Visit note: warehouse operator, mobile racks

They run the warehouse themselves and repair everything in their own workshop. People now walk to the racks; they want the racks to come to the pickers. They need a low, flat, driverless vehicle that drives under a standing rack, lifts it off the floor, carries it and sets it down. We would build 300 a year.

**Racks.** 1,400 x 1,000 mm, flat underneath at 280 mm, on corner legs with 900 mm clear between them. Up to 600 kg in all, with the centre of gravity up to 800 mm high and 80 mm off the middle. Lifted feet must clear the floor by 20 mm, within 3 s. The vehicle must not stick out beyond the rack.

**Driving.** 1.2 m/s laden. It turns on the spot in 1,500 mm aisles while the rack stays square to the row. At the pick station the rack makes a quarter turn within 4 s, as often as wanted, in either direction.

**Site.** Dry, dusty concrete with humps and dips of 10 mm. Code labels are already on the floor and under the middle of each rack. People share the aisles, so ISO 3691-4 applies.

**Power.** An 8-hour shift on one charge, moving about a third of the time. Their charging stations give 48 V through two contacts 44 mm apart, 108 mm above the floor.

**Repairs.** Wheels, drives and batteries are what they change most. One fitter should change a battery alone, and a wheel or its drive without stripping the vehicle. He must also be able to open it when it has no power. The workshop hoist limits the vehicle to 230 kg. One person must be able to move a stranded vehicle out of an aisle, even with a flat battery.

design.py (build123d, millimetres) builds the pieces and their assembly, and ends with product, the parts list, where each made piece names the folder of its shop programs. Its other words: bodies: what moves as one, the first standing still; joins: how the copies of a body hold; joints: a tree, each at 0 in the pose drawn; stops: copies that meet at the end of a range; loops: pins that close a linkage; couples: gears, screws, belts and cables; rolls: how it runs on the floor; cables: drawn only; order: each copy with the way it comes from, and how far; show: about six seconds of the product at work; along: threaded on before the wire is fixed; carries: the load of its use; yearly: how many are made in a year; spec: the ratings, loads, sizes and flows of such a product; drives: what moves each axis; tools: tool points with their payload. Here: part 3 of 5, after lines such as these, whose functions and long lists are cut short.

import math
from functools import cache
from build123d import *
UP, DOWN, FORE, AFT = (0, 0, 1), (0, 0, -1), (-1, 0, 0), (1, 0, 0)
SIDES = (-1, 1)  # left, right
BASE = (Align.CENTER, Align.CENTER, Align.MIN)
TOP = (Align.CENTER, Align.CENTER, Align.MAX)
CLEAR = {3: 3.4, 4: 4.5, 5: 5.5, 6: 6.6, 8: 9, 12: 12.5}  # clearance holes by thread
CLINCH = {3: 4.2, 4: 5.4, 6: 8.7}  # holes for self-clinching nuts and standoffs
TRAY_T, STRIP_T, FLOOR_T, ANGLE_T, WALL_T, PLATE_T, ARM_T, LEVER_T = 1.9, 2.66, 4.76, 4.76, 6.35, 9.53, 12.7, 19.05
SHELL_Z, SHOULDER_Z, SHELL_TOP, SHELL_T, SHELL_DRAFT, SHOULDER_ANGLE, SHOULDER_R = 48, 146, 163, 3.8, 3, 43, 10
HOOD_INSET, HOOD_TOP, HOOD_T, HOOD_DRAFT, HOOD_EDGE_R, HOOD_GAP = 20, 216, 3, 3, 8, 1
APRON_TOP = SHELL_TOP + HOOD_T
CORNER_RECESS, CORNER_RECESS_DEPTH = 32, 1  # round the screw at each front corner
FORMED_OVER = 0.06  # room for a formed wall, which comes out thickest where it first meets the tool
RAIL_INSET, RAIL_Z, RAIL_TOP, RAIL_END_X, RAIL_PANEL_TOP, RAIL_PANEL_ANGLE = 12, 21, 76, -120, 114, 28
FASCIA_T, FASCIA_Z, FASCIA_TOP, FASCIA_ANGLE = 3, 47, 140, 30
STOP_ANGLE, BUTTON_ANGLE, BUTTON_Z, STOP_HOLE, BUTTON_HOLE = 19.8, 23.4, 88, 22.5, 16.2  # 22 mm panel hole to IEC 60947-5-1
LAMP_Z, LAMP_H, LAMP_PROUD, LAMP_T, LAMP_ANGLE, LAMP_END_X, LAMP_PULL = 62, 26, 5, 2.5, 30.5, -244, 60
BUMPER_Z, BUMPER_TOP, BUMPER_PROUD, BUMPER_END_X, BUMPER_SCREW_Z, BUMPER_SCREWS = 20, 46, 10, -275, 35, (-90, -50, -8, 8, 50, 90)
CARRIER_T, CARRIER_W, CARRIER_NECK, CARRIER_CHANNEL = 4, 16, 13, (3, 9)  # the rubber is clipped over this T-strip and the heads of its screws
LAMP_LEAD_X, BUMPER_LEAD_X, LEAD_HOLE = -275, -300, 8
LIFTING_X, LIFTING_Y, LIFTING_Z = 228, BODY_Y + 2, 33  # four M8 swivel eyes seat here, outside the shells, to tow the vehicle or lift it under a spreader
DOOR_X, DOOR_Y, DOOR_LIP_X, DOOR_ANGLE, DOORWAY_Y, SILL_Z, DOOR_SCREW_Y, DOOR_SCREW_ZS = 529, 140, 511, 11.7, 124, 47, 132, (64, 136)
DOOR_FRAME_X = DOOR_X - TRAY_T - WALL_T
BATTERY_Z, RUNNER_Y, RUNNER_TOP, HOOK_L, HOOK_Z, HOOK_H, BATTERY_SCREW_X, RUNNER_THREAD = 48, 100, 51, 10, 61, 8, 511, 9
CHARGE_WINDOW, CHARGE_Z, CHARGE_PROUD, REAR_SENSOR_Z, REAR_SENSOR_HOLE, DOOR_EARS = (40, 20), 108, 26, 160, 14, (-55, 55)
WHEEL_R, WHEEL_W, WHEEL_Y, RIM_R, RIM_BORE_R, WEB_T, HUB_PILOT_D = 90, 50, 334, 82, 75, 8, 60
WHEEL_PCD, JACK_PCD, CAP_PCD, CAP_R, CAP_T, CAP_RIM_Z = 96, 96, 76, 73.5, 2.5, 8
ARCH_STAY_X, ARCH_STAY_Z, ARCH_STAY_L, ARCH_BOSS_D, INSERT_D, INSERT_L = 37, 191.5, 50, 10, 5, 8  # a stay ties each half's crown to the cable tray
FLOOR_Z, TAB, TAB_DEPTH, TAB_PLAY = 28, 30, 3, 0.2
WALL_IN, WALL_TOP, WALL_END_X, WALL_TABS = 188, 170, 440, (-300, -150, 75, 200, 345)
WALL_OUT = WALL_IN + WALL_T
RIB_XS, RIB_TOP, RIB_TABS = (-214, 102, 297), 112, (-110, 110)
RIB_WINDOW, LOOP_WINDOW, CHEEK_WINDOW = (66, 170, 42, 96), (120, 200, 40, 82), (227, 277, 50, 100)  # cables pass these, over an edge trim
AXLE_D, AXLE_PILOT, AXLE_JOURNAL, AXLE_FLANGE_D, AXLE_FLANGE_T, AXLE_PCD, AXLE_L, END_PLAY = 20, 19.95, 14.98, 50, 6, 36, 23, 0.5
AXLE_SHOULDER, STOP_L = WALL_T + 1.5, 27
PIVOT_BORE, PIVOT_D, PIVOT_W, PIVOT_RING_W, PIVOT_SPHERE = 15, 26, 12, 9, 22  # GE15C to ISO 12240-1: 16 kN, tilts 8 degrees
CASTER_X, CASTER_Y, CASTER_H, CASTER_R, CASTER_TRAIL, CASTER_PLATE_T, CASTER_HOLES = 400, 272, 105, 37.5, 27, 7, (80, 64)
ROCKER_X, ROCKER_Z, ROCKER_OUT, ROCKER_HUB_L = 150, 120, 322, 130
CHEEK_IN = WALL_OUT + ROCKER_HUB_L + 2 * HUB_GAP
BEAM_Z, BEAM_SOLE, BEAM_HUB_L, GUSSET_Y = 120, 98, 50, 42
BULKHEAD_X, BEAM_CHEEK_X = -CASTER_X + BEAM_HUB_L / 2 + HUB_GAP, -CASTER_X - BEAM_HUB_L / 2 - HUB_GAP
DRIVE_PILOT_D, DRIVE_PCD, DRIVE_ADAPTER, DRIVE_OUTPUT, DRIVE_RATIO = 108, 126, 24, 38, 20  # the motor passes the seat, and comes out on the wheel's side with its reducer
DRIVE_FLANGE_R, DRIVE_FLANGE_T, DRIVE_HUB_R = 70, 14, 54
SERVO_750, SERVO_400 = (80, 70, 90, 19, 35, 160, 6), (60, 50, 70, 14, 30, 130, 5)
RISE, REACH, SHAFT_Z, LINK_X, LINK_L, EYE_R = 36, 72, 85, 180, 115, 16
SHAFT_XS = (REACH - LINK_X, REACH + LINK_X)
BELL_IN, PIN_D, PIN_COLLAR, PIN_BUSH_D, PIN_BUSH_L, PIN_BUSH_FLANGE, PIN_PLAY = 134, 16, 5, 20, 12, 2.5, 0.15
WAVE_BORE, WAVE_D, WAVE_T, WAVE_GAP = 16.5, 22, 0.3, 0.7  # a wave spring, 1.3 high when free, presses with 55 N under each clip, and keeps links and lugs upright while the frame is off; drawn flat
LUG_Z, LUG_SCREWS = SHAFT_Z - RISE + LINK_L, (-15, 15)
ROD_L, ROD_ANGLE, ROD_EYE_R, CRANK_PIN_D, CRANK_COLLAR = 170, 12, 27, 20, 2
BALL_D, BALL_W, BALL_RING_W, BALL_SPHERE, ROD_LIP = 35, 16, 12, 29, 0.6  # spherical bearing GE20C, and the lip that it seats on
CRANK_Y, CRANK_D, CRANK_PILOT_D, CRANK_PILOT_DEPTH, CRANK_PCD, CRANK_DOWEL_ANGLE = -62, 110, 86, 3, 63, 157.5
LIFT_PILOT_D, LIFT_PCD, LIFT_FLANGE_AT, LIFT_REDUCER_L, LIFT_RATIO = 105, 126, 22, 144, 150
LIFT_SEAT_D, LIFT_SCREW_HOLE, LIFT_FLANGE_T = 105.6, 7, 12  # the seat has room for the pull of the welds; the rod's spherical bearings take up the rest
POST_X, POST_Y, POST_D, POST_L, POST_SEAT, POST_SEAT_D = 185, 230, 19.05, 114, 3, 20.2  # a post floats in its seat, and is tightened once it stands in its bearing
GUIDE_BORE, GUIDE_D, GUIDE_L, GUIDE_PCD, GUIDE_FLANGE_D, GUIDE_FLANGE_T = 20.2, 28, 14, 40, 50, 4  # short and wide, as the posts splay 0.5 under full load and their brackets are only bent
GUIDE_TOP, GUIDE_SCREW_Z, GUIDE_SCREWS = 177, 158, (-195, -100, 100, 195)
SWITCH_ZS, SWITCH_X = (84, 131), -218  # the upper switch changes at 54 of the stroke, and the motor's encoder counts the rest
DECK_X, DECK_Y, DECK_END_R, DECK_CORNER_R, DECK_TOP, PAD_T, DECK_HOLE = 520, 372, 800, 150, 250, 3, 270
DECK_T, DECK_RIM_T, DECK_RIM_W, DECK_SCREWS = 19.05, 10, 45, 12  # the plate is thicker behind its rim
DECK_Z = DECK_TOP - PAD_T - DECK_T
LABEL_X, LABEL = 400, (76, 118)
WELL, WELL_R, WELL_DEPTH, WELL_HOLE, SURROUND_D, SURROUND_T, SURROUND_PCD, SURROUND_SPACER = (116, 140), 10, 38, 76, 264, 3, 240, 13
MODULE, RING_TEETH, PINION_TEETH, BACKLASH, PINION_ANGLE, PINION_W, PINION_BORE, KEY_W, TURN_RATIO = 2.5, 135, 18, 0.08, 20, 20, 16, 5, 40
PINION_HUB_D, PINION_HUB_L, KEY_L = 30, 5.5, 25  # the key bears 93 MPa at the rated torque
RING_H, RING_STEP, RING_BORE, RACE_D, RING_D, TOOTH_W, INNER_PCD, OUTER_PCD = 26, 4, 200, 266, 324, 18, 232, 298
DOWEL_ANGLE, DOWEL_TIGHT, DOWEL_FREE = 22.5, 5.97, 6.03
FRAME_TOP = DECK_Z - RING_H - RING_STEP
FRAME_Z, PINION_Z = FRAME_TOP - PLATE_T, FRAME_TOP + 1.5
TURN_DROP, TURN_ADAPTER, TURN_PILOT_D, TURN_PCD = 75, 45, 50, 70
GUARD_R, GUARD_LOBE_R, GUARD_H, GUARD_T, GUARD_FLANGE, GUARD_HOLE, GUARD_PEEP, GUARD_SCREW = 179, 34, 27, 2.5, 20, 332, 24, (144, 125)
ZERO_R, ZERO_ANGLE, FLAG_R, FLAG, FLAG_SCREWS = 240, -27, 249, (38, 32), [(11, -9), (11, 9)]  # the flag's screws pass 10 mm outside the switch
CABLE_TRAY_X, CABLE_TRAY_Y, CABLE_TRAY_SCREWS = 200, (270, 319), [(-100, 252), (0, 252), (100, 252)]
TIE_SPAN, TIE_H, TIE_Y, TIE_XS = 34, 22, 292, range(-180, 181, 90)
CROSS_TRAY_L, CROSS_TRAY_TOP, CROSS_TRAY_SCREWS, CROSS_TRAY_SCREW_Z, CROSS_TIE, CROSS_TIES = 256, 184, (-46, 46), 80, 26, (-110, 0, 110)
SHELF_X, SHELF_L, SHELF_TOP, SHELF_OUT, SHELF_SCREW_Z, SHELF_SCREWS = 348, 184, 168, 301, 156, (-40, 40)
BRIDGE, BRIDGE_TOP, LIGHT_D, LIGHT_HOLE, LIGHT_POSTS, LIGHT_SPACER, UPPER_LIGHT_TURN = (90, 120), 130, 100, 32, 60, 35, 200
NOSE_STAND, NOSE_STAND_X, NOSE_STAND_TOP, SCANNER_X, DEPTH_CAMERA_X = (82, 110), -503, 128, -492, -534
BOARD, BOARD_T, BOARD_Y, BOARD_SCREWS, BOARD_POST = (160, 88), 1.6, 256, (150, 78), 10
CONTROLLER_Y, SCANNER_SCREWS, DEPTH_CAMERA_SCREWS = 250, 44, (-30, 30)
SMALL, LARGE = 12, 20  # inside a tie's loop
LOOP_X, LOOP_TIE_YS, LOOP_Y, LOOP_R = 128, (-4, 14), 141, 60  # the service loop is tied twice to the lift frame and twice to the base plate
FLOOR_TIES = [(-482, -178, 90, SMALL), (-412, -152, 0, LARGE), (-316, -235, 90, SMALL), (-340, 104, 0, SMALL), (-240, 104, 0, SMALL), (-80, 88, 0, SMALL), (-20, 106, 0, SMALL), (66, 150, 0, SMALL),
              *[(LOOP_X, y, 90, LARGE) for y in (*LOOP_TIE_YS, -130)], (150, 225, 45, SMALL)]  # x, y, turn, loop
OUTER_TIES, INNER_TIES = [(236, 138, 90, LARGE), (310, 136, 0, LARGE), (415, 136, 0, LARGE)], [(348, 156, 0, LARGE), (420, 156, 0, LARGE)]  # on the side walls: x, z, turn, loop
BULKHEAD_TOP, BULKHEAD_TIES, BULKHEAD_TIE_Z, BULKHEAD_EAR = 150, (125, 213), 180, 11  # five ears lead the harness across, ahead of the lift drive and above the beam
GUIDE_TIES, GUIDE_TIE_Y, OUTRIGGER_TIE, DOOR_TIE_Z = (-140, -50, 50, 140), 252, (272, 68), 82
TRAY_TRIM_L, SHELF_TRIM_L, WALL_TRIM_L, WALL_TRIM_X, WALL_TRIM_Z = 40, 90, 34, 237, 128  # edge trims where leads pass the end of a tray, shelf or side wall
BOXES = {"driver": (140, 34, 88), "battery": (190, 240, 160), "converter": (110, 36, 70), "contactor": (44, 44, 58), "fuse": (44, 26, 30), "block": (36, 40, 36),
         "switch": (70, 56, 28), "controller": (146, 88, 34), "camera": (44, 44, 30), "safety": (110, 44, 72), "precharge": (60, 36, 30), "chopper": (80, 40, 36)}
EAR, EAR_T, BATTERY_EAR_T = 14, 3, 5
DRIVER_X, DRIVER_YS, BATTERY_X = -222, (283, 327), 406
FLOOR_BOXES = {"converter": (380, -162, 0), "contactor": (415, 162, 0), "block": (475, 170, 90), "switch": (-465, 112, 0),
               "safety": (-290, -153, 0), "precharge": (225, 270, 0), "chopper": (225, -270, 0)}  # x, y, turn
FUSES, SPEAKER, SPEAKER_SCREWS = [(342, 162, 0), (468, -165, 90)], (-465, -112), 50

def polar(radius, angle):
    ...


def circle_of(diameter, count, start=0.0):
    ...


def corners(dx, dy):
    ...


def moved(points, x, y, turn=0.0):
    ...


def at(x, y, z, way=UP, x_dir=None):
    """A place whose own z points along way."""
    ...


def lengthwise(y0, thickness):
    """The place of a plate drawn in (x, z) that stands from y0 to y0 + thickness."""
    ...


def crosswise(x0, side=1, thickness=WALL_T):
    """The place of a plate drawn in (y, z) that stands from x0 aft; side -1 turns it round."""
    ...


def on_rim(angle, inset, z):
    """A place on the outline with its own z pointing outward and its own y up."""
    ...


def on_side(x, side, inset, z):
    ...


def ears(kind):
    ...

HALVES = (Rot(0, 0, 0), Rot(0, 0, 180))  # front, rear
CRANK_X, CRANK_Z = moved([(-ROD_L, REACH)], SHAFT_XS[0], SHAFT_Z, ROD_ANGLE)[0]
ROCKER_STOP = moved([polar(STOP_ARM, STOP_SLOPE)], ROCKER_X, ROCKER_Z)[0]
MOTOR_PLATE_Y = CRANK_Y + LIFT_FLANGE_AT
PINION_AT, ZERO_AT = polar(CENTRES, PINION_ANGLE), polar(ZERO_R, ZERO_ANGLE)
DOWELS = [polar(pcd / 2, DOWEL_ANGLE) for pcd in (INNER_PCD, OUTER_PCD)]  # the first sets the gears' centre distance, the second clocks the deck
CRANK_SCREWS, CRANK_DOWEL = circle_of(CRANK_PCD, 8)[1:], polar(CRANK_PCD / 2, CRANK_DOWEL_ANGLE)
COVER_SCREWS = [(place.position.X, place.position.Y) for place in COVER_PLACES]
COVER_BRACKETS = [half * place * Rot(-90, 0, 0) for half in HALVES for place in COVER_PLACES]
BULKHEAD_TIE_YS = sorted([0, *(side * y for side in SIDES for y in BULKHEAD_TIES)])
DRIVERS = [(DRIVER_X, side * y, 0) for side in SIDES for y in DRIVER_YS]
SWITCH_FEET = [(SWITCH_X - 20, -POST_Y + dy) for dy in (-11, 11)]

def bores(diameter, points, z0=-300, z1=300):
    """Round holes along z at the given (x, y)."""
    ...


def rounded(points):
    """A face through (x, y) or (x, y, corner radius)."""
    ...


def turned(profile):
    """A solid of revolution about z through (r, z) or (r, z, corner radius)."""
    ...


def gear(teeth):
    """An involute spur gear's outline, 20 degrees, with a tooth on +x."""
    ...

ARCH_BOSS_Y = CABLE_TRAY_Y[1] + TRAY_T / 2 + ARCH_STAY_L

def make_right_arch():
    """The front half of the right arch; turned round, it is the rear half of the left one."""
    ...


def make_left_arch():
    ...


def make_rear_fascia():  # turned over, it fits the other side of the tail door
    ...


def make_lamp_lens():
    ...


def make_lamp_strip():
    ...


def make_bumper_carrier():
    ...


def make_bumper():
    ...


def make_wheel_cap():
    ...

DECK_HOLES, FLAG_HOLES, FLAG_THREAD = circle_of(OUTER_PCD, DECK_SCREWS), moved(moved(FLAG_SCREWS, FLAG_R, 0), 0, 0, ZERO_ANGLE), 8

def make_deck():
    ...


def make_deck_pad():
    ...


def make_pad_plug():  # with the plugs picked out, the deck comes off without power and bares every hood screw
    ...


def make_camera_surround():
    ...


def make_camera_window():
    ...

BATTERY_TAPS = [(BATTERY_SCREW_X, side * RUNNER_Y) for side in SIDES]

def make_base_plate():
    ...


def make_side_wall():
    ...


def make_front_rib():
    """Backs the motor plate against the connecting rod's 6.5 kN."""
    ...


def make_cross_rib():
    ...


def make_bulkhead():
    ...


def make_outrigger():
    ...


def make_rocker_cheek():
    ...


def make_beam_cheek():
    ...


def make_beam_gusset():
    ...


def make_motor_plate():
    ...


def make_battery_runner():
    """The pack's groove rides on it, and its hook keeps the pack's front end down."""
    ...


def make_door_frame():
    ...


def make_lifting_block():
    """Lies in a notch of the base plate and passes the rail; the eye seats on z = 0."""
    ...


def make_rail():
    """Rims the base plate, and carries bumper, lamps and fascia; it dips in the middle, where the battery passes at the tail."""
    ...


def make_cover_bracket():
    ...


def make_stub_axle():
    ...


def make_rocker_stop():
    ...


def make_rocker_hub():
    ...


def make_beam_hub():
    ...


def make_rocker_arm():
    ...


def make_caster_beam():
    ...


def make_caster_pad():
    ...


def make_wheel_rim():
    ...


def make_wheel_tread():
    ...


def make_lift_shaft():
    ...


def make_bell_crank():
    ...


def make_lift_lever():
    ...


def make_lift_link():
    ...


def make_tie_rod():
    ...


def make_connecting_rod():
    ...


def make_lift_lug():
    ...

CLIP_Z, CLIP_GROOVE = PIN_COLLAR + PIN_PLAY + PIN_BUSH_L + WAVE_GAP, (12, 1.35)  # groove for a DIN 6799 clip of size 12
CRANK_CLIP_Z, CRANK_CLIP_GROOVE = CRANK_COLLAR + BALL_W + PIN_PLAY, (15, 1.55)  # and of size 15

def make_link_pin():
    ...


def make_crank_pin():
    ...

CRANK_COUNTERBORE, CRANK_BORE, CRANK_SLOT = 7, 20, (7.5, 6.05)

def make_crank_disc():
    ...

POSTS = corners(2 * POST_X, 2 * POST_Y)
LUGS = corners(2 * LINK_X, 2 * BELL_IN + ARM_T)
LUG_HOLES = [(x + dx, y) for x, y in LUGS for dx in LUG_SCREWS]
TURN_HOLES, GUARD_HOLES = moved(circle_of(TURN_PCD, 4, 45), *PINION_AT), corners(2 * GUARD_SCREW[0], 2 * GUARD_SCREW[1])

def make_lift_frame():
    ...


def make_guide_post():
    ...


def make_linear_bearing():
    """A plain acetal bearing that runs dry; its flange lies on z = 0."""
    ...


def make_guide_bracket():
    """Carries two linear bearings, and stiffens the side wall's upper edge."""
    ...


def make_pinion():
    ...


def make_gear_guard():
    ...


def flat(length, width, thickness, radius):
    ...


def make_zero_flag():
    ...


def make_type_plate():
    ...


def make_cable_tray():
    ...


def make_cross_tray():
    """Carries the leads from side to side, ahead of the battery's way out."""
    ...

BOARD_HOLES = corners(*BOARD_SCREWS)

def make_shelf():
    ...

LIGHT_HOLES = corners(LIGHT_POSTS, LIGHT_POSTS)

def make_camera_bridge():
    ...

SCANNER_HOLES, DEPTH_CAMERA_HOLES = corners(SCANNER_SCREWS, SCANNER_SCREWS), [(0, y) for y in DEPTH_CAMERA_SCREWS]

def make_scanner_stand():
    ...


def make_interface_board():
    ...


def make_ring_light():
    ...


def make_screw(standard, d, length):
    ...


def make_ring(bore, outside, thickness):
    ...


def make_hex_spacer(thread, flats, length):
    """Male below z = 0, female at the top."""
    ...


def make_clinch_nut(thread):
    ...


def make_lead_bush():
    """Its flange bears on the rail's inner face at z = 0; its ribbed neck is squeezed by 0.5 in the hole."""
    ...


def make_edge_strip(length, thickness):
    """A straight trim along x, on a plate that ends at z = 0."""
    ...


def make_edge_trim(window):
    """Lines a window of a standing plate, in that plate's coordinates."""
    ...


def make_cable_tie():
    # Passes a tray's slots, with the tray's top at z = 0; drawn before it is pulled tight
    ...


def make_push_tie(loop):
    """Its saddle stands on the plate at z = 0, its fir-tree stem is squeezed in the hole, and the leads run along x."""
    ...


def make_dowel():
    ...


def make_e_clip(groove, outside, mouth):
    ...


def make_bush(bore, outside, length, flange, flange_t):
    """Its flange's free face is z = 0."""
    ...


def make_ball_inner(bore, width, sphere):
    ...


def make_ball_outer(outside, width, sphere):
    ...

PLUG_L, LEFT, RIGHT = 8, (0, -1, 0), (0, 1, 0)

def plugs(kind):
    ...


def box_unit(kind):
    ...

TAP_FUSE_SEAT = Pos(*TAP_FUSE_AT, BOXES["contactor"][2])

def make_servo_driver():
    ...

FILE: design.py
def make_battery():
    length, width, height = BOXES["battery"]
    groove, hook = RUNNER_TOP - BATTERY_Z, HOOK_Z - BATTERY_Z - 0.3
    with BuildPart() as part:
        add(flat(length, width, height, 6))
        for side in SIDES:
            with Locations((0, side * RUNNER_Y, 0)):
                Box(length, PLATE_T + 1.5, groove, align=BASE, mode=Mode.SUBTRACT)
            with Locations((-length / 2, side * RUNNER_Y, hook)):
                Box(2 * HOOK_L + 2, PLATE_T + 3, HOOK_H + 2, align=BASE, mode=Mode.SUBTRACT)
            with Locations((length / 2, side * RUNNER_Y, groove)):  # ear
                add(flat(36, 20, BATTERY_EAR_T, 4))
            with Locations((length / 2, side * 68, 40)):  # sockets, right behind the tail door
                add(flat(44, 32, 64, 2))
        bores(CLEAR[5], moved(BATTERY_TAPS, -BATTERY_X, 0))
        with BuildSketch(Plane((length / 2, 0, height - 20))):  # handle
            RectangleRounded(46, 130, 10)
            RectangleRounded(36, 110, 5, mode=Mode.SUBTRACT)
        extrude(amount=12)
        plugs("battery")
    return part.part


SMA_D, SMA_PITCH, SMA_L = 6.35, 0.706, 7  # SMA thread, 1/4-36 UNS
ANTENNAS = [at(BOXES["controller"][0] / 2, side * 30, 22, AFT) for side in SIDES]


def make_controller():
    with BuildPart() as part:
        add(box_unit("controller"))
        with Locations((0, 0, BOXES["controller"][2])):
            with GridLocations(0, 9, 1, 8):
                Box(130, 5, 8, mode=Mode.SUBTRACT)
        with Locations(*ANTENNAS):
            Cylinder(SMA_D / 2, SMA_L, align=BASE)
    return part.part


def make_antenna():
    return turned([(SMA_D / 2, 0), (5, 0), (5, 14), (4, 18), (3.5, 42, 3), (0, 42), (0, SMA_L + 1), (SMA_D / 2, SMA_L + 1)])


def make_code_camera():
    with BuildPart() as part:
        add(box_unit("camera"))
        Cylinder(13, BOXES["camera"][2] + 16, align=BASE)
    return part.part


def make_scanner():
    with BuildPart() as part:
        add(flat(60, 60, 44, 5))
        add(turned([(0, 44), (29, 44), (29, 50), (25, 50), (29, 78), (30, 78), (30, 84, 3), (0, 84)]))
        bores(4, SCANNER_HOLES, 0, 9)
        plugs("scanner")
    return part.part


def make_depth_camera():
    with BuildPart() as part:
        with BuildSketch(Plane.YZ.offset(-12)):
            RectangleRounded(90, 25, 6, align=(Align.CENTER, Align.MAX))
        extrude(amount=24)
        with Locations(*[at(-12, y, -12.5, AFT) for y in (-28, -6, 28)]):
            Cylinder(6, 2, mode=Mode.SUBTRACT)
        bores(4, DEPTH_CAMERA_HOLES, -9, 0)
        plugs("depth camera")
    return part.part


def make_speaker():
    with BuildPart() as part:
        add(flat(SPEAKER_SCREWS + 12, SPEAKER_SCREWS + 12, EAR_T, 6))
        add(turned([(0, 3), (28, 3), (17, 15), (19, 15), (19, 26), (0, 26)]))
        bores(CLEAR[4], corners(SPEAKER_SCREWS, SPEAKER_SCREWS))
        plugs("speaker")
    return part.part


CONTACTS = [Pos(side * 22, 0, CHARGE_PROUD - 6) * Rot(0, 0, 90) for side in SIDES]
DOOR_EAR_HOLES = [(x, 0) for x in DOOR_EARS]


def door_unit(depth):
    """A case on two ears, whose back lies on the tail door at z = 0."""
    with BuildPart() as part:
        add(flat(90, 28, depth, 3))
        add(flat(2 * DOOR_EARS[1] + EAR, 20, EAR_T, 3))
        bores(CLEAR[4], DOOR_EAR_HOLES)
    return part.part


def make_rear_sensor():
    with BuildPart() as part:
        add(door_unit(22))
        bores(16, [(x, 0) for x in (-28, 0, 28)], 21)
        plugs("rear sensor")
    return part.part


def make_charge_block():
    with BuildPart() as part:
        add(door_unit(CHARGE_PROUD - 3))
        Box(36, PLUG_L, 21, align=(Align.CENTER, Align.MAX, Align.MAX))  # sockets, inside the door
        plugs("charge block")
        with Locations(*CONTACTS):
            add(make_charge_contact(), mode=Mode.SUBTRACT)
    return part.part


def make_charge_contact():
    with BuildPart() as part:
        add(flat(20, 34, 6, 3))
        add(flat(23, 38, 1.5, 3))
    return part.part


def make_stop_button():
    return turned([(0, -20), (11, -20), (11, 3), (13, 3), (13, 7), (16, 7), (16, 14, 4), (0, 17)])


def make_main_switch():
    with BuildPart() as part:
        add(turned([(0, -20), (11, -20), (11, 0), (15, 0), (14, 6), (0, 6)]))
        with Locations((0, 0, 6)):  # keyhole; the face stays 13 behind the bumper
            Box(2, 9, 12, mode=Mode.SUBTRACT)
    return part.part


def make_stop_collar():
    return turned([(11.15, 0), (24, 0), (24, 8), (22, 8), (20, 3), (11.15, 3)])


PANEL_T = FASCIA_T + STRIP_T + 0.15


def make_stop_block():
    with BuildPart() as part:
        with Locations((0, 0, -38)):
            add(flat(30, 30, 26, 3))
        with Locations((0, 0, -PANEL_T)):
            Cylinder(14.5, 12 - PANEL_T, align=TOP)
        bores(22, [(0, 0)], -21)
        plugs("stop block")
    return part.part


def make_push_button():
    return turned([(0, -24), (6, -24), (6, -16), (8, -16), (8, 0), (9.5, 0), (9, 2), (6.5, 2), (6.5, 2.6), (0, 2.6)])


def make_release_button():
    """Its head lies sunk in a guard ring."""
    return turned([(0, -24), (6, -24), (6, -16), (8, -16), (8, 0), (10, 0), (9.5, 5), (7.5, 5), (7, 2), (0, 2)])


SENSOR_L = 50


def make_proximity_switch():
    return turned([(0, -SENSOR_L), (4, -SENSOR_L), (4, 6 - SENSOR_L), (6, 6 - SENSOR_L), (6, 0), (0, 0)])


def make_servo(size, kind):
    flange, pilot, bolts, shaft, _, length, screw = size
    with BuildPart() as part:
        with BuildSketch() as sketch:
            Rectangle(flange, flange)
            chamfer(sketch.vertices(), 0.06 * flange)
        extrude(amount=-length)
        with Locations(*[(x, y, -10) for x, y in corners(flange, flange)]):
            Box(*[flange - bolts / math.sqrt(2) + 2 * screw + 1] * 2, length, align=TOP, mode=Mode.SUBTRACT)
        Cylinder(pilot / 2 - 0.015, 3, align=BASE)
        bores(CLEAR[screw], circle_of(bolts, 4, 45))
        bores(shaft + 0.1, [(0, 0)], 8 - length)
        bores(flange / 2 + 1, [(0, 0)], -length / 2 - 0.2, -19.8)
        plugs(kind)
    return part.part


def make_servo_shaft(size):
    r, length, rotor, body = size[3] / 2, size[4], size[0] / 4, size[5]
    with BuildPart() as part:
        add(turned([(0, 9 - body), (r, 9 - body), (r, -body / 2), (rotor, -body / 2), (rotor, -20), (r, -20), (r, length - 1), (r - 1, length), (0, length)]))
        with BuildSketch(Plane.YZ):  # key to DIN 6885
            with Locations((0, length / 2 + 3)):
                SlotOverall(length - 12, size[6] - 0.2, rotation=90)
        extrude(amount=r + 2)
    return part.part


def make_reducer_input(size, reach):
    """The keyed hub and sun shaft of a reducer, from the motor's flange face at z = 0."""
    r, hub_end = size[3] / 2, size[4] + 3
    with BuildPart() as part:
        add(turned([(r + 0.01, 5.5), (r + 0.5, 5), (r + 6, 5), (r + 6, hub_end - 6), (r + 9, hub_end - 6), (r + 9, hub_end), (6, hub_end), (6, reach), (0, reach), (0, size[4] + 1), (r + 0.01, size[4] + 1)]))
        Box(r + 2.3, size[6], size[4] + 1, align=(Align.MIN, Align.CENTER, Align.MIN), mode=Mode.SUBTRACT)
    return part.part


def motor_seat(size, reach, place):
    """Cuts a reducer's case for its motor."""
    r, hub_end = size[3] / 2 + 6.05, size[4] + 3.2
    with Locations(place):
        add(turned([(0, 0), (size[1] / 2, 0), (size[1] / 2, 4), (r, 4), (r, hub_end - 6.4), (r + 3.2, hub_end - 6.4), (r + 3.2, hub_end), (6.05, hub_end), (6.05, reach), (0, reach)]), mode=Mode.SUBTRACT)
        with Locations(*circle_of(size[2], 4, 45)):
            Cylinder(size[6] / 2, 13, align=BASE, mode=Mode.SUBTRACT)


DRIVE_MOTOR_SEAT, LIFT_MOTOR_SEAT, TURN_MOTOR_SEAT = at(0, 0, -DRIVE_ADAPTER), at(0, 0, -LIFT_REDUCER_L), at(0, -TURN_ADAPTER, -TURN_DROP, RIGHT, FORE)
DRIVE_REACH, LIFT_REACH, TURN_REACH = DRIVE_ADAPTER + 29.5, LIFT_REDUCER_L - 25.4, TURN_ADAPTER - 10.5


def make_drive_reducer():
    with BuildPart() as part:
        add(turned([(0, -DRIVE_ADAPTER), (DRIVE_PILOT_D / 2 - 1, -DRIVE_ADAPTER), (DRIVE_PILOT_D / 2 - 0.02, 1 - DRIVE_ADAPTER), (DRIVE_PILOT_D / 2 - 0.02, 0),
                    (DRIVE_FLANGE_R, 0), (DRIVE_FLANGE_R, DRIVE_FLANGE_T), (40, DRIVE_FLANGE_T), (40, 29.8), (0, 29.8)]))
        bores(CLEAR[8], circle_of(DRIVE_PCD, 6))
        motor_seat(SERVO_750, DRIVE_REACH + 1, DRIVE_MOTOR_SEAT)
    return part.part


def make_drive_hub():
    pilot = HUB_PILOT_D / 2 - 0.02
    with BuildPart() as part:
        add(turned([(0, 30), (40.05, 30), (40.05, 14.5), (DRIVE_HUB_R, 14.5), (DRIVE_HUB_R, DRIVE_OUTPUT), (pilot, DRIVE_OUTPUT), (pilot, DRIVE_OUTPUT + 6), (pilot - 1, DRIVE_OUTPUT + 7), (0, DRIVE_OUTPUT + 7)]))
        bores(5, circle_of(WHEEL_PCD, 8), DRIVE_OUTPUT - 15)
    return part.part


def make_lift_reducer():
    pilot, flange, output = LIFT_PILOT_D / 2 - 0.02, -LIFT_FLANGE_AT, CRANK_PILOT_D / 2 + 0.03
    with BuildPart() as part:
        add(turned([(0, -LIFT_REDUCER_L), (55, -LIFT_REDUCER_L), (55, flange - LIFT_FLANGE_T), (69, flange - LIFT_FLANGE_T), (69, flange), (pilot, flange), (pilot, -7), (pilot - 1, -6), (output, -6), (output, -25.2), (0, -25.2)]))
        bores(6, circle_of(LIFT_PCD, 8))
        motor_seat(SERVO_750, LIFT_REACH + 1, LIFT_MOTOR_SEAT)
    return part.part


def make_lift_output():
    with BuildPart() as part:
        Cylinder(CRANK_PILOT_D / 2 - 0.02, 25, align=TOP)
        bores(6, CRANK_SCREWS, -12)
        bores(DOWEL_TIGHT, [CRANK_DOWEL], -8)
    return part.part


def make_turn_reducer():
    with BuildPart() as part:
        Box(62, 62, 11, align=TOP)
        Cylinder(TURN_PILOT_D / 2 - 0.015, 5, align=BASE)
        Cylinder(30, TURN_DROP, align=TOP)
        with Locations((0, 31 - (31 + TURN_ADAPTER) / 2, -TURN_DROP)):
            Box(62, 31 + TURN_ADAPTER, 62)
        bores(6, circle_of(TURN_PCD, 4, 45), -11)
        bores(20.1, [(0, 0)], -TURN_DROP - 12.2)
        motor_seat(SERVO_400, TURN_REACH + 2, TURN_MOTOR_SEAT)
    return part.part


KEY_Z = PINION_Z - PINION_HUB_L - FRAME_Z


def make_key():
    with BuildPart() as part:
        with Locations((PINION_BORE / 2 - 3, 0)):
            Box(KEY_W, KEY_W - 0.02, KEY_L, align=(Align.MIN, Align.CENTER, Align.MIN))
    return part.part


def make_turn_output():
    r, end = PINION_BORE / 2 - 0.01, KEY_Z + KEY_L
    with BuildPart() as part:
        add(turned([(0, -TURN_DROP - 12), (10, -TURN_DROP - 12), (10, KEY_Z), (r, KEY_Z), (r, end - 0.4), (r - 0.4, end), (0, end)]))
        with Locations((0, 0, KEY_Z)):
            add(make_key(), mode=Mode.SUBTRACT)
        bores(5, [(0, 0)], end - 13)
    return part.part


RING_COUNTERBORE, BALL_R = 10, 6
SURROUND_HOLES = circle_of(SURROUND_PCD, 4, -67.5)


def make_slewing_inner():
    with BuildPart() as part:
        add(make_ring(RING_BORE, RACE_D, RING_H))
        with Locations((0, 0, (RING_H + RING_STEP) / 2)):
            Torus(RACE_D / 2, BALL_R)
        bores(CLEAR[8], circle_of(INNER_PCD, 8))
        bores(14, circle_of(INNER_PCD, 8), RING_H - RING_COUNTERBORE)
        bores(DOWEL_FREE, DOWELS[:1], 0, 9)
        bores(4, SURROUND_HOLES, RING_H - 11)
    return part.part


def make_slewing_outer():
    with BuildPart() as part:
        extrude(Rot(0, 0, PINION_ANGLE) * gear(RING_TEETH), TOOTH_W)
        Cylinder(RING_D / 2, RING_H, align=BASE)
        bores(RACE_D + 0.1, [(0, 0)])
        with Locations((0, 0, (RING_H - RING_STEP) / 2)):
            Torus(RACE_D / 2, BALL_R + 0.05, mode=Mode.SUBTRACT)
        bores(8, DECK_HOLES, RING_H - 16)
        bores(DOWEL_TIGHT, DOWELS[1:], RING_H - 8)
    return part.part


def make_caster_plate():
    with BuildPart() as part:
        with Locations((0, 0, -CASTER_PLATE_T)):
            add(flat(CASTER_HOLES[0] + 20, CASTER_HOLES[1] + 20, CASTER_PLATE_T, 8))
        Cylinder(32, 14, align=TOP)
        Cylinder(10, 22, align=TOP)
        bores(CLEAR[8], corners(*CASTER_HOLES))
    return part.part


CASTER_AXLE = (CASTER_TRAIL, 0, CASTER_R - CASTER_H)


def make_caster_fork():
    x, _, z = CASTER_AXLE
    with BuildPart() as part:
        with Locations((0, 0, -14.1)):
            Cylinder(32, 9, align=TOP)
        for side in SIDES:
            extrude(Plane.XZ.offset(side * 18.3) * rounded([(-21, -20), (x - 8, z - 12, 10), (x + 14, z - 8, 10), (21, -20)]), side * 5)
        with Locations(at(*CASTER_AXLE, RIGHT)):
            Cylinder(5, 52)
        bores(20.1, [(0, 0)], -24)
    return part.part


def make_caster_wheel():
    return turned([(5.05, -18), (12, -18), (14, -14), (27, -14), (29, -18), (CASTER_R, -18, 4), (CASTER_R, 18, 4), (29, 18), (27, 14), (14, 14), (12, 18), (5.05, 18)])


# ---------------------------------------------------------------- places; pairs go left, right and front, rear

HERE, FLIP = Location(), Rot(180, 0, 0)


def on(places, points, z):
    return [place * Pos(x, y, z) for place in places for x, y in points]


def under(places, points, z):
    return [place * FLIP for place in on(places, points, z)]


def shifted(places, z):
    return on(places, [(0, 0)], z)


def standing(*spots):
    return [Pos(x, y, FLOOR_Z) * Rot(0, 0, turn) for x, y, turn in spots]


def across(side):
    return (0, side, 0)


LEFT_RIGHT = HALVES[::-1]  # for what is drawn on the right side

STUBS = [at(BULKHEAD_X + WALL_T, 0, BEAM_Z, AFT, DOWN), at(BEAM_CHEEK_X - WALL_T, 0, BEAM_Z, FORE, DOWN),
         *[at(ROCKER_X, side * y, ROCKER_Z, across(side * way), DOWN) for side in SIDES for y, way in ((WALL_IN, -1), (CHEEK_IN + WALL_T, 1))],
         *[at(x, side * WALL_OUT, SHAFT_Z, across(side), DOWN) for x in SHAFT_XS for side in SIDES]]
ROCKER_STOPS = [at(ROCKER_STOP[0], side * (CHEEK_IN + WALL_T), ROCKER_STOP[1], across(side), DOWN) for side in SIDES]
STUB_SCREWS = on(STUBS + ROCKER_STOPS, circle_of(AXLE_PCD, 3), AXLE_FLANGE_T - 0.1)
PIVOTS = shifted(STUBS, -AXLE_SHOULDER - END_PLAY - PIVOT_W / 2)
CASTERS = [Pos(x, y, CASTER_H) for x, y in corners(2 * CASTER_X, 2 * CASTER_Y)]
DRIVES = [at(0, side * ROCKER_OUT, WHEEL_R, across(side), FORE) for side in SIDES]
WHEELS = shifted(DRIVES, DRIVE_OUTPUT)
CRANK = at(CRANK_X, CRANK_Y, CRANK_Z, LEFT, (-polar(1, ROD_ANGLE)[0], 0, -polar(1, ROD_ANGLE)[1]))
LIFT_DRIVE, TURN_DRIVE = at(CRANK_X, CRANK_Y, CRANK_Z, LEFT, UP), Pos(*PINION_AT, FRAME_Z)
BIG_MOTORS, TURN_MOTOR = [*(drive * DRIVE_MOTOR_SEAT for drive in DRIVES), LIFT_DRIVE * LIFT_MOTOR_SEAT], TURN_DRIVE * TURN_MOTOR_SEAT
TURN_SHAFT = TURN_DRIVE * Rot(0, 0, PINION_ANGLE + 180 / PINION_TEETH)
CRANK_PINS = [CRANK * Pos(x, 0, LEVER_T) for x in (RISE, RISE - ROD_L)]
BALLS = shifted(CRANK_PINS, CRANK_COLLAR + BALL_W / 2)
LOW_PINS = [at(x - REACH, side * BELL_IN, SHAFT_Z - RISE, across(-side), UP) for x in SHAFT_XS for side in SIDES]
LUG_PINS = [pin * Pos(LINK_L, 0, 0) * Rot(0, 0, 180) for pin in LOW_PINS]
TIE_PINS = [at(x - RISE, side * (BELL_IN + ARM_T), SHAFT_Z + REACH, across(side), way) for x, way in zip(SHAFT_XS, (AFT, FORE)) for side in SIDES]
PINS = LOW_PINS + LUG_PINS + TIE_PINS
CLIPS = shifted([pin * Rot(0, 0, 180) for pin in LOW_PINS] + LUG_PINS + TIE_PINS, CLIP_Z + 0.025)
CRANK_CLIPS = [at(*place.position, LEFT, DOWN) for place in shifted(CRANK_PINS, CRANK_CLIP_Z + 0.025)]
PIN_BUSHES = under(PINS, [(0, 0)], PIN_COLLAR + PIN_PLAY)
LINKS = shifted(PIN_BUSHES, -PIN_BUSH_FLANGE - PLATE_T)
GUIDES = on([HERE], POSTS, GUIDE_TOP)
RING, SURROUND_Z = Pos(0, 0, FRAME_TOP), FRAME_TOP + RING_H + SURROUND_SPACER + SURROUND_T
SHELVES = [Pos(SHELF_X, 0, 0) * side for side in LEFT_RIGHT]
CONTROLLER, INTERFACE = Pos(SHELF_X, -CONTROLLER_Y, SHELF_TOP), Pos(SHELF_X, BOARD_Y, SHELF_TOP - TRAY_T + BOARD_POST)
CAMERAS = [Pos(0, 0, BRIDGE_TOP), Pos(0, 0, BRIDGE_TOP - TRAY_T) * Rot(0, 0, -90) * FLIP]
LIGHTS = [Pos(0, 0, BRIDGE_TOP - TRAY_T - LIGHT_SPACER) * FLIP, Pos(0, 0, BRIDGE_TOP + LIGHT_SPACER) * Rot(0, 0, UPPER_LIGHT_TURN)]  # for the floor's codes, and the rack's
SCANNER, DEPTH_CAMERA = Pos(SCANNER_X, 0, NOSE_STAND_TOP), Pos(DEPTH_CAMERA_X, 0, NOSE_STAND_TOP - TRAY_T)
UNITS = {kind: standing(spot)[0] for kind, spot in {**FLOOR_BOXES, "speaker": (*SPEAKER, 0)}.items()}
UNITS |= {"battery": Pos(BATTERY_X, 0, BATTERY_Z), "charge block": at(DOOR_X, 0, CHARGE_Z, AFT), "rear sensor": at(DOOR_X, 0, REAR_SENSOR_Z, AFT)}
UNITS["tap fuse"] = UNITS["contactor"] * TAP_FUSE_SEAT
DOOR_UNITS = [UNITS["charge block"], UNITS["rear sensor"]]
SENSOR_GAP = 2.5
SENSORS = [*[at(-POST_X - POST_D / 2 - SENSOR_GAP, -POST_Y, z, AFT) for z in SWITCH_ZS], Pos(*ZERO_AT, DECK_Z - TRAY_T - SENSOR_GAP)]  # bottom, top, deck zero
SENSOR_NUTS = [*[at(SWITCH_X + way[0] * STRIP_T / 2, -POST_Y, z, way) for z in SWITCH_ZS for way in (AFT, FORE)], Pos(*ZERO_AT, FRAME_TOP), Pos(*ZERO_AT, FRAME_Z) * FLIP]
STOPS, BUTTONS = ([half * on_rim(-angle, RAIL_INSET - FASCIA_T, BUTTON_Z) for half in HALVES] for angle in (STOP_ANGLE, BUTTON_ANGLE))
MAIN_SWITCH, RELEASE = (HALVES[1] * on_rim(angle, RAIL_INSET - FASCIA_T, BUTTON_Z) for angle in (STOP_ANGLE, BUTTON_ANGLE))
LAMPS = [Pos(0, 0, LAMP_Z) * half * flip for half in HALVES for flip in (FLIP, HERE)]  # front left, front right, rear right, rear left
BUMPER_SCREW_PLACES = [half * on_rim(angle, RAIL_INSET - CARRIER_T, BUMPER_SCREW_Z) for half in HALVES for angle in BUMPER_SCREWS]
HOOD_POSTS = COVER_SCREWS[:2] + moved(COVER_SCREWS, 0, 0, 180)
HOOD_SCREWS = [*on([HERE], HOOD_POSTS[:2], HOOD_TOP), *on([HERE], HOOD_POSTS[2:], HOOD_TOP + FORMED_OVER),
               *on([HERE], COVER_SCREWS[2:-2], APRON_TOP), *on([HERE], COVER_SCREWS[-2:], APRON_TOP - CORNER_RECESS_DEPTH)]
FLOOR_SCREWS = [*on(standing(*DRIVERS), ears("driver"), EAR_T), *[screw for kind in FLOOR_BOXES for screw in on([UNITS[kind]], ears(kind), EAR_T)], *on(standing(*FUSES), ears("fuse"), EAR_T),
                *on([UNITS["speaker"]], corners(SPEAKER_SCREWS, SPEAKER_SCREWS), EAR_T), *on([HERE], SWITCH_FEET, FLOOR_Z + STRIP_T)]
ARCH_STAYS = [at(x, y, ARCH_STAY_Z, across(-math.copysign(1, y))) for x, y in corners(2 * ARCH_STAY_X, 2 * ARCH_BOSS_Y)]
CROSS_TRAY = Pos(RIB_XS[2] + WALL_T + TRAY_T / 2, 0, 0) * Rot(0, 0, 90)
TIES = on(LEFT_RIGHT, [(x, TIE_Y) for x in TIE_XS], GUIDE_TOP + TRAY_T) + on([CROSS_TRAY], [(x, CROSS_TIE) for x in CROSS_TIES], CROSS_TRAY_TOP)
WALLS = [lengthwise(side * WALL_IN, side * WALL_T) for side in SIDES]
LEAD_BUSHES = [half * on_side(x, side, RAIL_INSET + STRIP_T, z) * FLIP for half, bumper_side in zip(HALVES, SIDES)
               for x, side, z in ((LAMP_LEAD_X, -1, LAMP_Z), (LAMP_LEAD_X, 1, LAMP_Z), (BUMPER_LEAD_X, bumper_side, BUMPER_SCREW_Z))]
CHEEKS = [lengthwise(side * CHEEK_IN, side * WALL_T) for side in SIDES]
RIB_TRIMS = [crosswise(BULKHEAD_X, -1), *[crosswise(x) for x in (BULKHEAD_X, *RIB_XS[:2])]]
TRAY_TRIMS = [*[side * at(way[0] * CABLE_TRAY_X, TIE_Y, GUIDE_TOP + TRAY_T / 2, way) for side in LEFT_RIGHT for way in (FORE, AFT)],
              *[CROSS_TRAY * at(way[0] * CROSS_TRAY_L / 2, CROSS_TIE, CROSS_TRAY_TOP - TRAY_T / 2, way) for way in (FORE, AFT)]]
SHELF_TRIMS = [at(SHELF_X - SHELF_L / 2, side * (WALL_OUT + SHELF_OUT) / 2, SHELF_TOP - TRAY_T / 2, FORE) for side in SIDES]
WALL_TRIMS = [at(x, side * (WALL_IN + WALL_T / 2), z, way, along) for side in SIDES for x, z, way, along in ((WALL_TRIM_X, WALL_TOP, UP, AFT), (WALL_END_X, WALL_TRIM_Z, AFT, UP))]
PUSH_TIES = [  # plate, place, loop
    *[("Base plate-1", standing(spot)[0], loop) for *spot, loop in FLOOR_TIES],
    *[(f"Side wall-{n}", at(x, side * y, z, across(side * way)) * Rot(0, 0, turn), loop)
      for n, side in enumerate(SIDES, 1) for ties, y, way in ((OUTER_TIES, WALL_OUT, 1), (INNER_TIES, WALL_IN, -1)) for x, z, turn, loop in ties],
    *[("Bulkhead-1", at(BULKHEAD_X, y, BULKHEAD_TIE_Z, FORE), LARGE) for y in BULKHEAD_TIE_YS],
    *[(f"Guide bracket-{n}", at(x, side * GUIDE_TIE_Y, GUIDE_TOP - ANGLE_T, DOWN), LARGE) for n, side, xs in ((1, -1, GUIDE_TIES[:-1]), (2, 1, GUIDE_TIES[:1])) for x in xs],
    *[(f"Outrigger-{2 * n}", at(RIB_XS[2], side * OUTRIGGER_TIE[0], OUTRIGGER_TIE[1], FORE), SMALL) for n, side in enumerate(SIDES, 1)],
    ("Door frame-1", at(DOOR_FRAME_X, -DOOR_SCREW_Y, DOOR_TIE_Z, FORE), SMALL),
    *[("Lift frame-1", at(LOOP_X, y, FRAME_Z, DOWN, RIGHT), LARGE) for y in LOOP_TIE_YS]]
SMALL_TIES, LARGE_TIES = ([(plate, place) for plate, place, loop in PUSH_TIES if loop == size] for size in (SMALL, LARGE))

if __name__ == "__main__":
    cap_screw, button_screw, sunk_screw = (lambda d, length, standard=standard: make_screw(standard, d, length) for standard in ("ISO4762", "ISO7380", "ISO10642"))
    left_arch, right_arch, lamp_lens, lamp_strip, bumper, wheel_cap = make_left_arch(), make_right_arch(), make_lamp_lens(), make_lamp_strip(), make_bumper(), make_wheel_cap()
    side_wall, cross_rib, outrigger, rocker_cheek, beam_gusset = make_side_wall(), make_cross_rib(), make_outrigger(), make_rocker_cheek(), make_beam_gusset()
    rail, cover_bracket, stub_axle, rocker_arm, rocker_hub, caster_pad = make_rail(), make_cover_bracket(), make_stub_axle(), make_rocker_arm(), make_rocker_hub(), make_caster_pad()
    caster_plate, caster_fork, caster_wheel, wheel_rim, tread = make_caster_plate(), make_caster_fork(), make_caster_wheel(), make_wheel_rim(), make_wheel_tread()
    drive_reducer, drive_hub, drive_input = make_drive_reducer(), make_drive_hub(), make_reducer_input(SERVO_750, DRIVE_REACH)
    big_motor, big_motor_shaft = make_servo(SERVO_750, "servo 750"), make_servo_shaft(SERVO_750)
    lift_shaft, bell_crank, lift_link, tie_rod, link_pin, lift_lug = make_lift_shaft(), make_bell_crank(), make_lift_link(), make_tie_rod(), make_link_pin(), make_lift_lug()
    crank_pin, guide_post, guide_bracket, linear_bearing, rocker_stop = make_crank_pin(), make_guide_post(), make_guide_bracket(), make_linear_bearing(), make_rocker_stop()
    ball_inner, ball_outer = make_ball_inner(CRANK_PIN_D, BALL_W, BALL_SPHERE), make_ball_outer(BALL_D, BALL_RING_W, BALL_SPHERE)
    pivot_inner, pivot_outer = make_ball_inner(PIVOT_BORE, PIVOT_W, PIVOT_SPHERE), make_ball_outer(PIVOT_D, PIVOT_RING_W, PIVOT_SPHERE)
    pin_bush, pad_plug = make_bush(PIN_D, PIN_BUSH_D, PIN_BUSH_L, 24, PIN_BUSH_FLANGE), make_pad_plug()
    e_clip, crank_clip, wave_washer = make_e_clip(CLIP_GROOVE, 23, 10.9), make_e_clip(CRANK_CLIP_GROOVE, 29, 13.7), make_ring(WAVE_BORE, WAVE_D, WAVE_T)
    battery_runner, lifting_block, bumper_carrier, rear_fascia, ring_light = make_battery_runner(), make_lifting_block(), make_bumper_carrier(), make_rear_fascia(), make_ring_light()
    dowel, cable_tray, shelf, servo_driver, fuse, code_camera = make_dowel(), make_cable_tray(), make_shelf(), make_servo_driver(), box_unit("fuse"), make_code_camera()
    stop_button, stop_collar, stop_block, push_button, proximity_switch = make_stop_button(), make_stop_collar(), make_stop_block(), make_push_button(), make_proximity_switch()
    cover_nut, ear_nut, post_nut, hood_washer = make_clinch_nut(6), make_clinch_nut(4), make_clinch_nut(3), make_ring(6.4, 18, 1.6)
    rib_trim, loop_trim, cheek_trim, lead_bush = make_edge_trim(RIB_WINDOW), make_edge_trim(LOOP_WINDOW), make_edge_trim(CHEEK_WINDOW), make_lead_bush()
    tray_trim, shelf_trim, wall_trim = make_edge_strip(TRAY_TRIM_L, TRAY_T), make_edge_strip(SHELF_TRIM_L, TRAY_T), make_edge_strip(WALL_TRIM_L, WALL_T)
    cable_tie, small_tie, large_tie = make_cable_tie(), make_push_tie(SMALL), make_push_tie(LARGE)
    antenna, charge_contact, hood_post, light_post = make_antenna(), make_charge_contact(), make_hex_spacer(6, 10, HOOD_TOP - HOOD_T - SHELL_TOP), make_hex_spacer(3, 5.5, LIGHT_SPACER)
    assembly = Compound(children=[
        Pos(0, 0, FLOOR_Z - FLOOR_T) * make_base_plate(),  # Base plate-1
        *[place * side_wall for place in WALLS],  # Side wall
        crosswise(RIB_XS[0]) * make_front_rib(),  # Front rib-1
        *[crosswise(x) * cross_rib for x in RIB_XS[1:]],  # Cross rib
        crosswise(BULKHEAD_X) * make_bulkhead(),  # Bulkhead-1
        lengthwise(MOTOR_PLATE_Y, -PLATE_T) * make_motor_plate(),  # Motor plate-1
        *[crosswise(x, side) * outrigger for side in SIDES for x in RIB_XS[1:]],  # Outrigger
        *[place * rocker_cheek for place in CHEEKS],  # Rocker cheek
        crosswise(BEAM_CHEEK_X - WALL_T) * make_beam_cheek(),  # Beam cheek-1
        *[lengthwise(side * GUSSET_Y - WALL_T / 2, WALL_T) * beam_gusset for side in SIDES],  # Beam gusset
        *[lengthwise(side * RUNNER_Y - PLATE_T / 2, PLATE_T) * battery_runner for side in SIDES],  # Battery runner
        crosswise(DOOR_FRAME_X) * make_door_frame(),  # Door frame-1
        *[at(end * LIFTING_X, side * LIFTING_Y, LIFTING_Z, across(side)) * lifting_block for end in SIDES for side in SIDES],  # Lifting block
        *[place * cover_bracket for place in COVER_BRACKETS],  # Cover bracket
        *[place * cover_nut for place in under(COVER_BRACKETS, [(0, 0)], SHELL_TOP - SHELL_T - STRIP_T)],  # Cover nut
        *[half * rail for half in HALVES],  # Rail
        *[place * lead_bush for place in LEAD_BUSHES],  # Lead bush
        *[place * rib_trim for place in RIB_TRIMS],  # Rib trim
        *[place * loop_trim for place in WALLS],  # Loop trim
        *[place * cheek_trim for place in CHEEKS],  # Cheek trim
        *[place * wall_trim for place in WALL_TRIMS],  # Wall trim
        *[place * stub_axle for place in STUBS],  # Stub axle
        *[place * rocker_stop for place in ROCKER_STOPS],  # Rocker stop
        *[place * sunk_screw(5, 12) for place in STUB_SCREWS],  # Stub screw
        *[place * pivot_inner for place in PIVOTS],  # Pivot bearing ball
        *[place * pivot_outer for place in PIVOTS],  # Pivot bearing ring
        crosswise(-CASTER_X - LEVER_T / 2) * make_caster_beam(),  # Caster beam-1
        at(-CASTER_X, 0, BEAM_Z, AFT) * make_beam_hub(),  # Beam hub-1
        *[lengthwise(side * ROCKER_OUT, -side * LEVER_T) * rocker_arm for side in SIDES],  # Rocker arm
        *[at(ROCKER_X, side * (WALL_OUT + CHEEK_IN) / 2, ROCKER_Z, across(side)) * rocker_hub for side in SIDES],  # Rocker hub
        *[place * side * caster_pad for place, side in zip(CASTERS, 2 * LEFT_RIGHT)],  # Caster pad
        *[place * caster_plate for place in CASTERS],  # Caster plate
        *[place * caster_fork for place in CASTERS],  # Caster fork
        *[place * at(*CASTER_AXLE, RIGHT) * caster_wheel for place in CASTERS],  # Caster wheel
        *[place * cap_screw(8, 16) for place in under(CASTERS, corners(*CASTER_HOLES), -CASTER_PLATE_T)],  # Caster screw
        *[place * drive_reducer for place in DRIVES],  # Drive reducer
        *[place * drive_input for place in BIG_MOTORS[:2]],  # Drive reducer input
        *[place * drive_hub for place in DRIVES],  # Drive reducer hub
        *[place * cap_screw(8, 30) for place in on(DRIVES, circle_of(DRIVE_PCD, 6), DRIVE_FLANGE_T)],  # Drive reducer screw
        *[place * big_motor for place in BIG_MOTORS],  # Servo motor
        *[place * big_motor_shaft for place in BIG_MOTORS],  # Servo motor shaft
        *[place * cap_screw(6, 20) for place in under(BIG_MOTORS, circle_of(SERVO_750[2], 4, 45), -10)],  # Motor screw
        *[place * wheel_rim for place in WHEELS],  # Wheel rim
        *[place * tread for place in WHEELS],  # Wheel tread
        *[place * cap_screw(5, 20) for place in on(WHEELS, circle_of(WHEEL_PCD, 8), WEB_T)],  # Wheel screw
        *[place * wheel_cap for place in shifted(WHEELS, WEB_T)],  # Wheel cap
        *[place * cap_screw(4, 10) for place in on(WHEELS, circle_of(CAP_PCD, 4, 22.5), WEB_T + CAP_T)],  # Wheel cap screw
        *[at(x, 0, SHAFT_Z, RIGHT, UP) * lift_shaft for x in SHAFT_XS],  # Lift shaft
        *[Pos(x, 0, SHAFT_Z) * lengthwise(side * BELL_IN, side * ARM_T) * bell_crank for x in SHAFT_XS for side in SIDES],  # Bell crank
        Pos(SHAFT_XS[0], 0, SHAFT_Z) * lengthwise(CRANK_Y, -LEVER_T) * make_lift_lever(),  # Lift lever-1
        *[place * link_pin for place in PINS],  # Link pin
        *[place * pin_bush for place in PIN_BUSHES],  # Link bush
        *[place * wave_washer for place in shifted(CLIPS, -WAVE_T)],  # Link washer
        *[place * e_clip for place in CLIPS],  # Link clip
        *[place * lift_link for place in LINKS[:4]],  # Lift link
        *[place * tie_rod for place in LINKS[8:10]],  # Tie rod
        *[Pos(x, 0, LUG_Z) * lengthwise(y - ARM_T / 2, ARM_T) * lift_lug for x, y in LUGS],  # Lift lug
        *[place * cap_screw(6, 20) for place in on([RING], LUG_HOLES, 0)],  # Lug screw
        LIFT_DRIVE * make_lift_reducer(),  # Lift reducer-1
        BIG_MOTORS[2] * make_reducer_input(SERVO_750, LIFT_REACH),  # Lift reducer input-1
        CRANK * make_lift_output(),  # Lift reducer output-1
        *[place * cap_screw(6, 20) for place in on([LIFT_DRIVE], circle_of(LIFT_PCD, 8), PLATE_T - LIFT_FLANGE_AT)],  # Lift reducer screw
        CRANK * make_crank_disc(),  # Crank disc-1
        *[place * cap_screw(6, 20) for place in on([CRANK], CRANK_SCREWS, LEVER_T - CRANK_COUNTERBORE)],  # Crank screw
        *[place * crank_pin for place in CRANK_PINS],  # Crank pin
        *[place * ball_inner for place in BALLS],  # Rod bearing ball
        *[place * ball_outer for place in BALLS],  # Rod bearing ring
        BALLS[1] * Pos(0, 0, BALL_RING_W / 2 - ARM_T) * make_connecting_rod(),  # Connecting rod-1
        *[place * crank_clip for place in CRANK_CLIPS],  # Crank clip
        *[side * guide_bracket for side in LEFT_RIGHT],  # Guide bracket
        *[side * at(x, WALL_OUT + ANGLE_T, GUIDE_SCREW_Z, RIGHT) * cap_screw(6, 12) for side in LEFT_RIGHT for x in GUIDE_SCREWS],  # Guide bracket screw
        *[place * linear_bearing for place in GUIDES],  # Linear bearing
        *[place * button_screw(5, 8) for place in on(GUIDES, circle_of(GUIDE_PCD, 4, 45), GUIDE_FLANGE_T)],  # Linear bearing screw
        Pos(0, 0, FRAME_Z) * make_lift_frame(),  # Lift frame-1
        *[place * guide_post for place in on([HERE], POSTS, FRAME_Z + POST_SEAT)],  # Guide post
        *[place * cap_screw(8, 20) for place in on([RING], POSTS, 0)],  # Post screw
        TURN_DRIVE * make_turn_reducer(),  # Turn reducer-1
        TURN_MOTOR * make_reducer_input(SERVO_400, TURN_REACH),  # Turn reducer input-1
        TURN_SHAFT * make_turn_output(),  # Turn reducer output-1
        *[place * sunk_screw(6, 20) for place in on([RING], TURN_HOLES, -0.08)],  # Turn reducer screw
        TURN_MOTOR * make_servo(SERVO_400, "servo 400"),  # Turn motor-1
        TURN_MOTOR * make_servo_shaft(SERVO_400),  # Turn motor shaft-1
        *[place * cap_screw(5, 20) for place in under([TURN_MOTOR], circle_of(SERVO_400[2], 4, 45), -10)],  # Turn motor screw
        TURN_SHAFT * Pos(0, 0, KEY_Z) * make_key(),  # Pinion key-1
        TURN_SHAFT * Pos(0, 0, PINION_Z - FRAME_Z) * make_pinion(),  # Pinion-1
        Pos(*PINION_AT, PINION_Z + PINION_W) * make_ring(5.5, 18, 2),  # Pinion washer-1
        Pos(*PINION_AT, PINION_Z + PINION_W + 2) * button_screw(5, 12),  # Pinion screw-1
        RING * make_slewing_inner(),  # Slewing inner ring-1
        RING * Pos(0, 0, RING_STEP) * make_slewing_outer(),  # Slewing gear ring-1
        *[place * dowel for place in (Pos(*DOWELS[0], FRAME_TOP - 7.5), Pos(*DOWELS[1], DECK_Z - 8), CRANK * Pos(*CRANK_DOWEL, -8))],  # Dowel
        *[place * cap_screw(8, 25) for place in on([RING], circle_of(INNER_PCD, 8), RING_H - RING_COUNTERBORE)],  # Slewing ring screw
        RING * make_gear_guard(),  # Gear guard-1
        *[place * button_screw(4, 10) for place in on([RING], GUARD_HOLES, GUARD_T)],  # Guard screw
        Pos(0, 0, DECK_Z) * make_deck(),  # Deck-1
        *[place * sunk_screw(8, 30) for place in on([HERE], DECK_HOLES, DECK_Z + DECK_T - 0.24)],  # Deck screw
        Pos(0, 0, DECK_TOP - PAD_T) * make_deck_pad(),  # Deck pad-1
        *[place * pad_plug for place in on([HERE], DECK_HOLES, DECK_TOP - PAD_T)],  # Pad plug
        Pos(LABEL_X, 0, DECK_TOP - PAD_T) * make_type_plate(),  # Type plate-1
        Pos(*polar(FLAG_R, ZERO_ANGLE), DECK_Z - TRAY_T) * Rot(0, 0, ZERO_ANGLE) * make_zero_flag(),  # Zero flag-1
        *[place * button_screw(4, 8) for place in under([HERE], FLAG_HOLES, DECK_Z - TRAY_T)],  # Flag screw
        Pos(0, 0, SURROUND_Z) * FLIP * make_camera_surround(),  # Camera surround-1
        Pos(0, 0, SURROUND_Z - WELL_DEPTH - SURROUND_T - FORMED_OVER) * FLIP * make_camera_window(),  # Camera window-1
        *[place * make_ring(4.3, 8, SURROUND_SPACER) for place in on([RING], SURROUND_HOLES, RING_H)],  # Surround spacer
        *[place * button_screw(4, 25) for place in on([HERE], SURROUND_HOLES, SURROUND_Z)],  # Surround screw
        *[Pos(0, 0, GUIDE_TOP) * side * cable_tray for side in LEFT_RIGHT],  # Cable tray
        *[place * button_screw(5, 8) for place in on(LEFT_RIGHT, CABLE_TRAY_SCREWS, GUIDE_TOP + TRAY_T)],  # Cable tray screw
        CROSS_TRAY * make_cross_tray(),  # Cross tray-1
        *[CROSS_TRAY * at(x, -TRAY_T / 2, CROSS_TRAY_SCREW_Z, LEFT) * button_screw(5, 8) for x in CROSS_TRAY_SCREWS],  # Cross tray screw
        *[place * cable_tie for place in TIES],  # Cable tie
        *[place * small_tie for _, place in SMALL_TIES],  # Small push tie
        *[place * large_tie for _, place in LARGE_TIES],  # Large push tie
        *[place * tray_trim for place in TRAY_TRIMS],  # Tray trim
        *[place * shelf_trim for place in SHELF_TRIMS],  # Shelf trim
        *[place * shelf for place in SHELVES],  # Shelf
        *[place * at(x, WALL_OUT + TRAY_T, SHELF_SCREW_Z, RIGHT) * button_screw(5, 8) for place in SHELVES for x in SHELF_SCREWS],  # Shelf screw
        CONTROLLER * make_controller(),  # Controller-1
        *[CONTROLLER * place * antenna for place in ANTENNAS],  # Antenna
        *[place * button_screw(4, 8) for place in on([CONTROLLER], ears("controller"), EAR_T) + on(CAMERAS, ears("camera"), EAR_T) + on(DOOR_UNITS, DOOR_EAR_HOLES, EAR_T)],  # Ear screw
        *[place * ear_nut for place in under([CONTROLLER], ears("controller"), -TRAY_T) + under(CAMERAS, ears("camera"), -TRAY_T) + under(DOOR_UNITS, DOOR_EAR_HOLES, -TRAY_T)],  # Ear nut
        INTERFACE * make_interface_board(),  # Interface board-1

        *[place * make_ring(3, CLINCH[3], BOARD_POST) for place in on([INTERFACE], BOARD_HOLES, -BOARD_POST)],  # Board standoff
        *[place * button_screw(3, 6) for place in on([INTERFACE], BOARD_HOLES, BOARD_T) + on(LIGHTS, LIGHT_HOLES, BOARD_T)],  # Board screw
        Pos(0, 0, FLOOR_Z) * make_camera_bridge(),  # Camera bridge-1
        *[place * code_camera for place in CAMERAS],  # Code camera
        *[place * ring_light for place in LIGHTS],  # Ring light
        *[place * light_post for place in on(LIGHTS, LIGHT_HOLES, -LIGHT_SPACER)],  # Ring light post
        *[place * post_nut for place in under(LIGHTS, LIGHT_HOLES, -LIGHT_SPACER - TRAY_T)],  # Post nut
        Pos(NOSE_STAND_X, 0, FLOOR_Z) * make_scanner_stand(),  # Scanner stand-1
        SCANNER * make_scanner(),  # Laser scanner-1
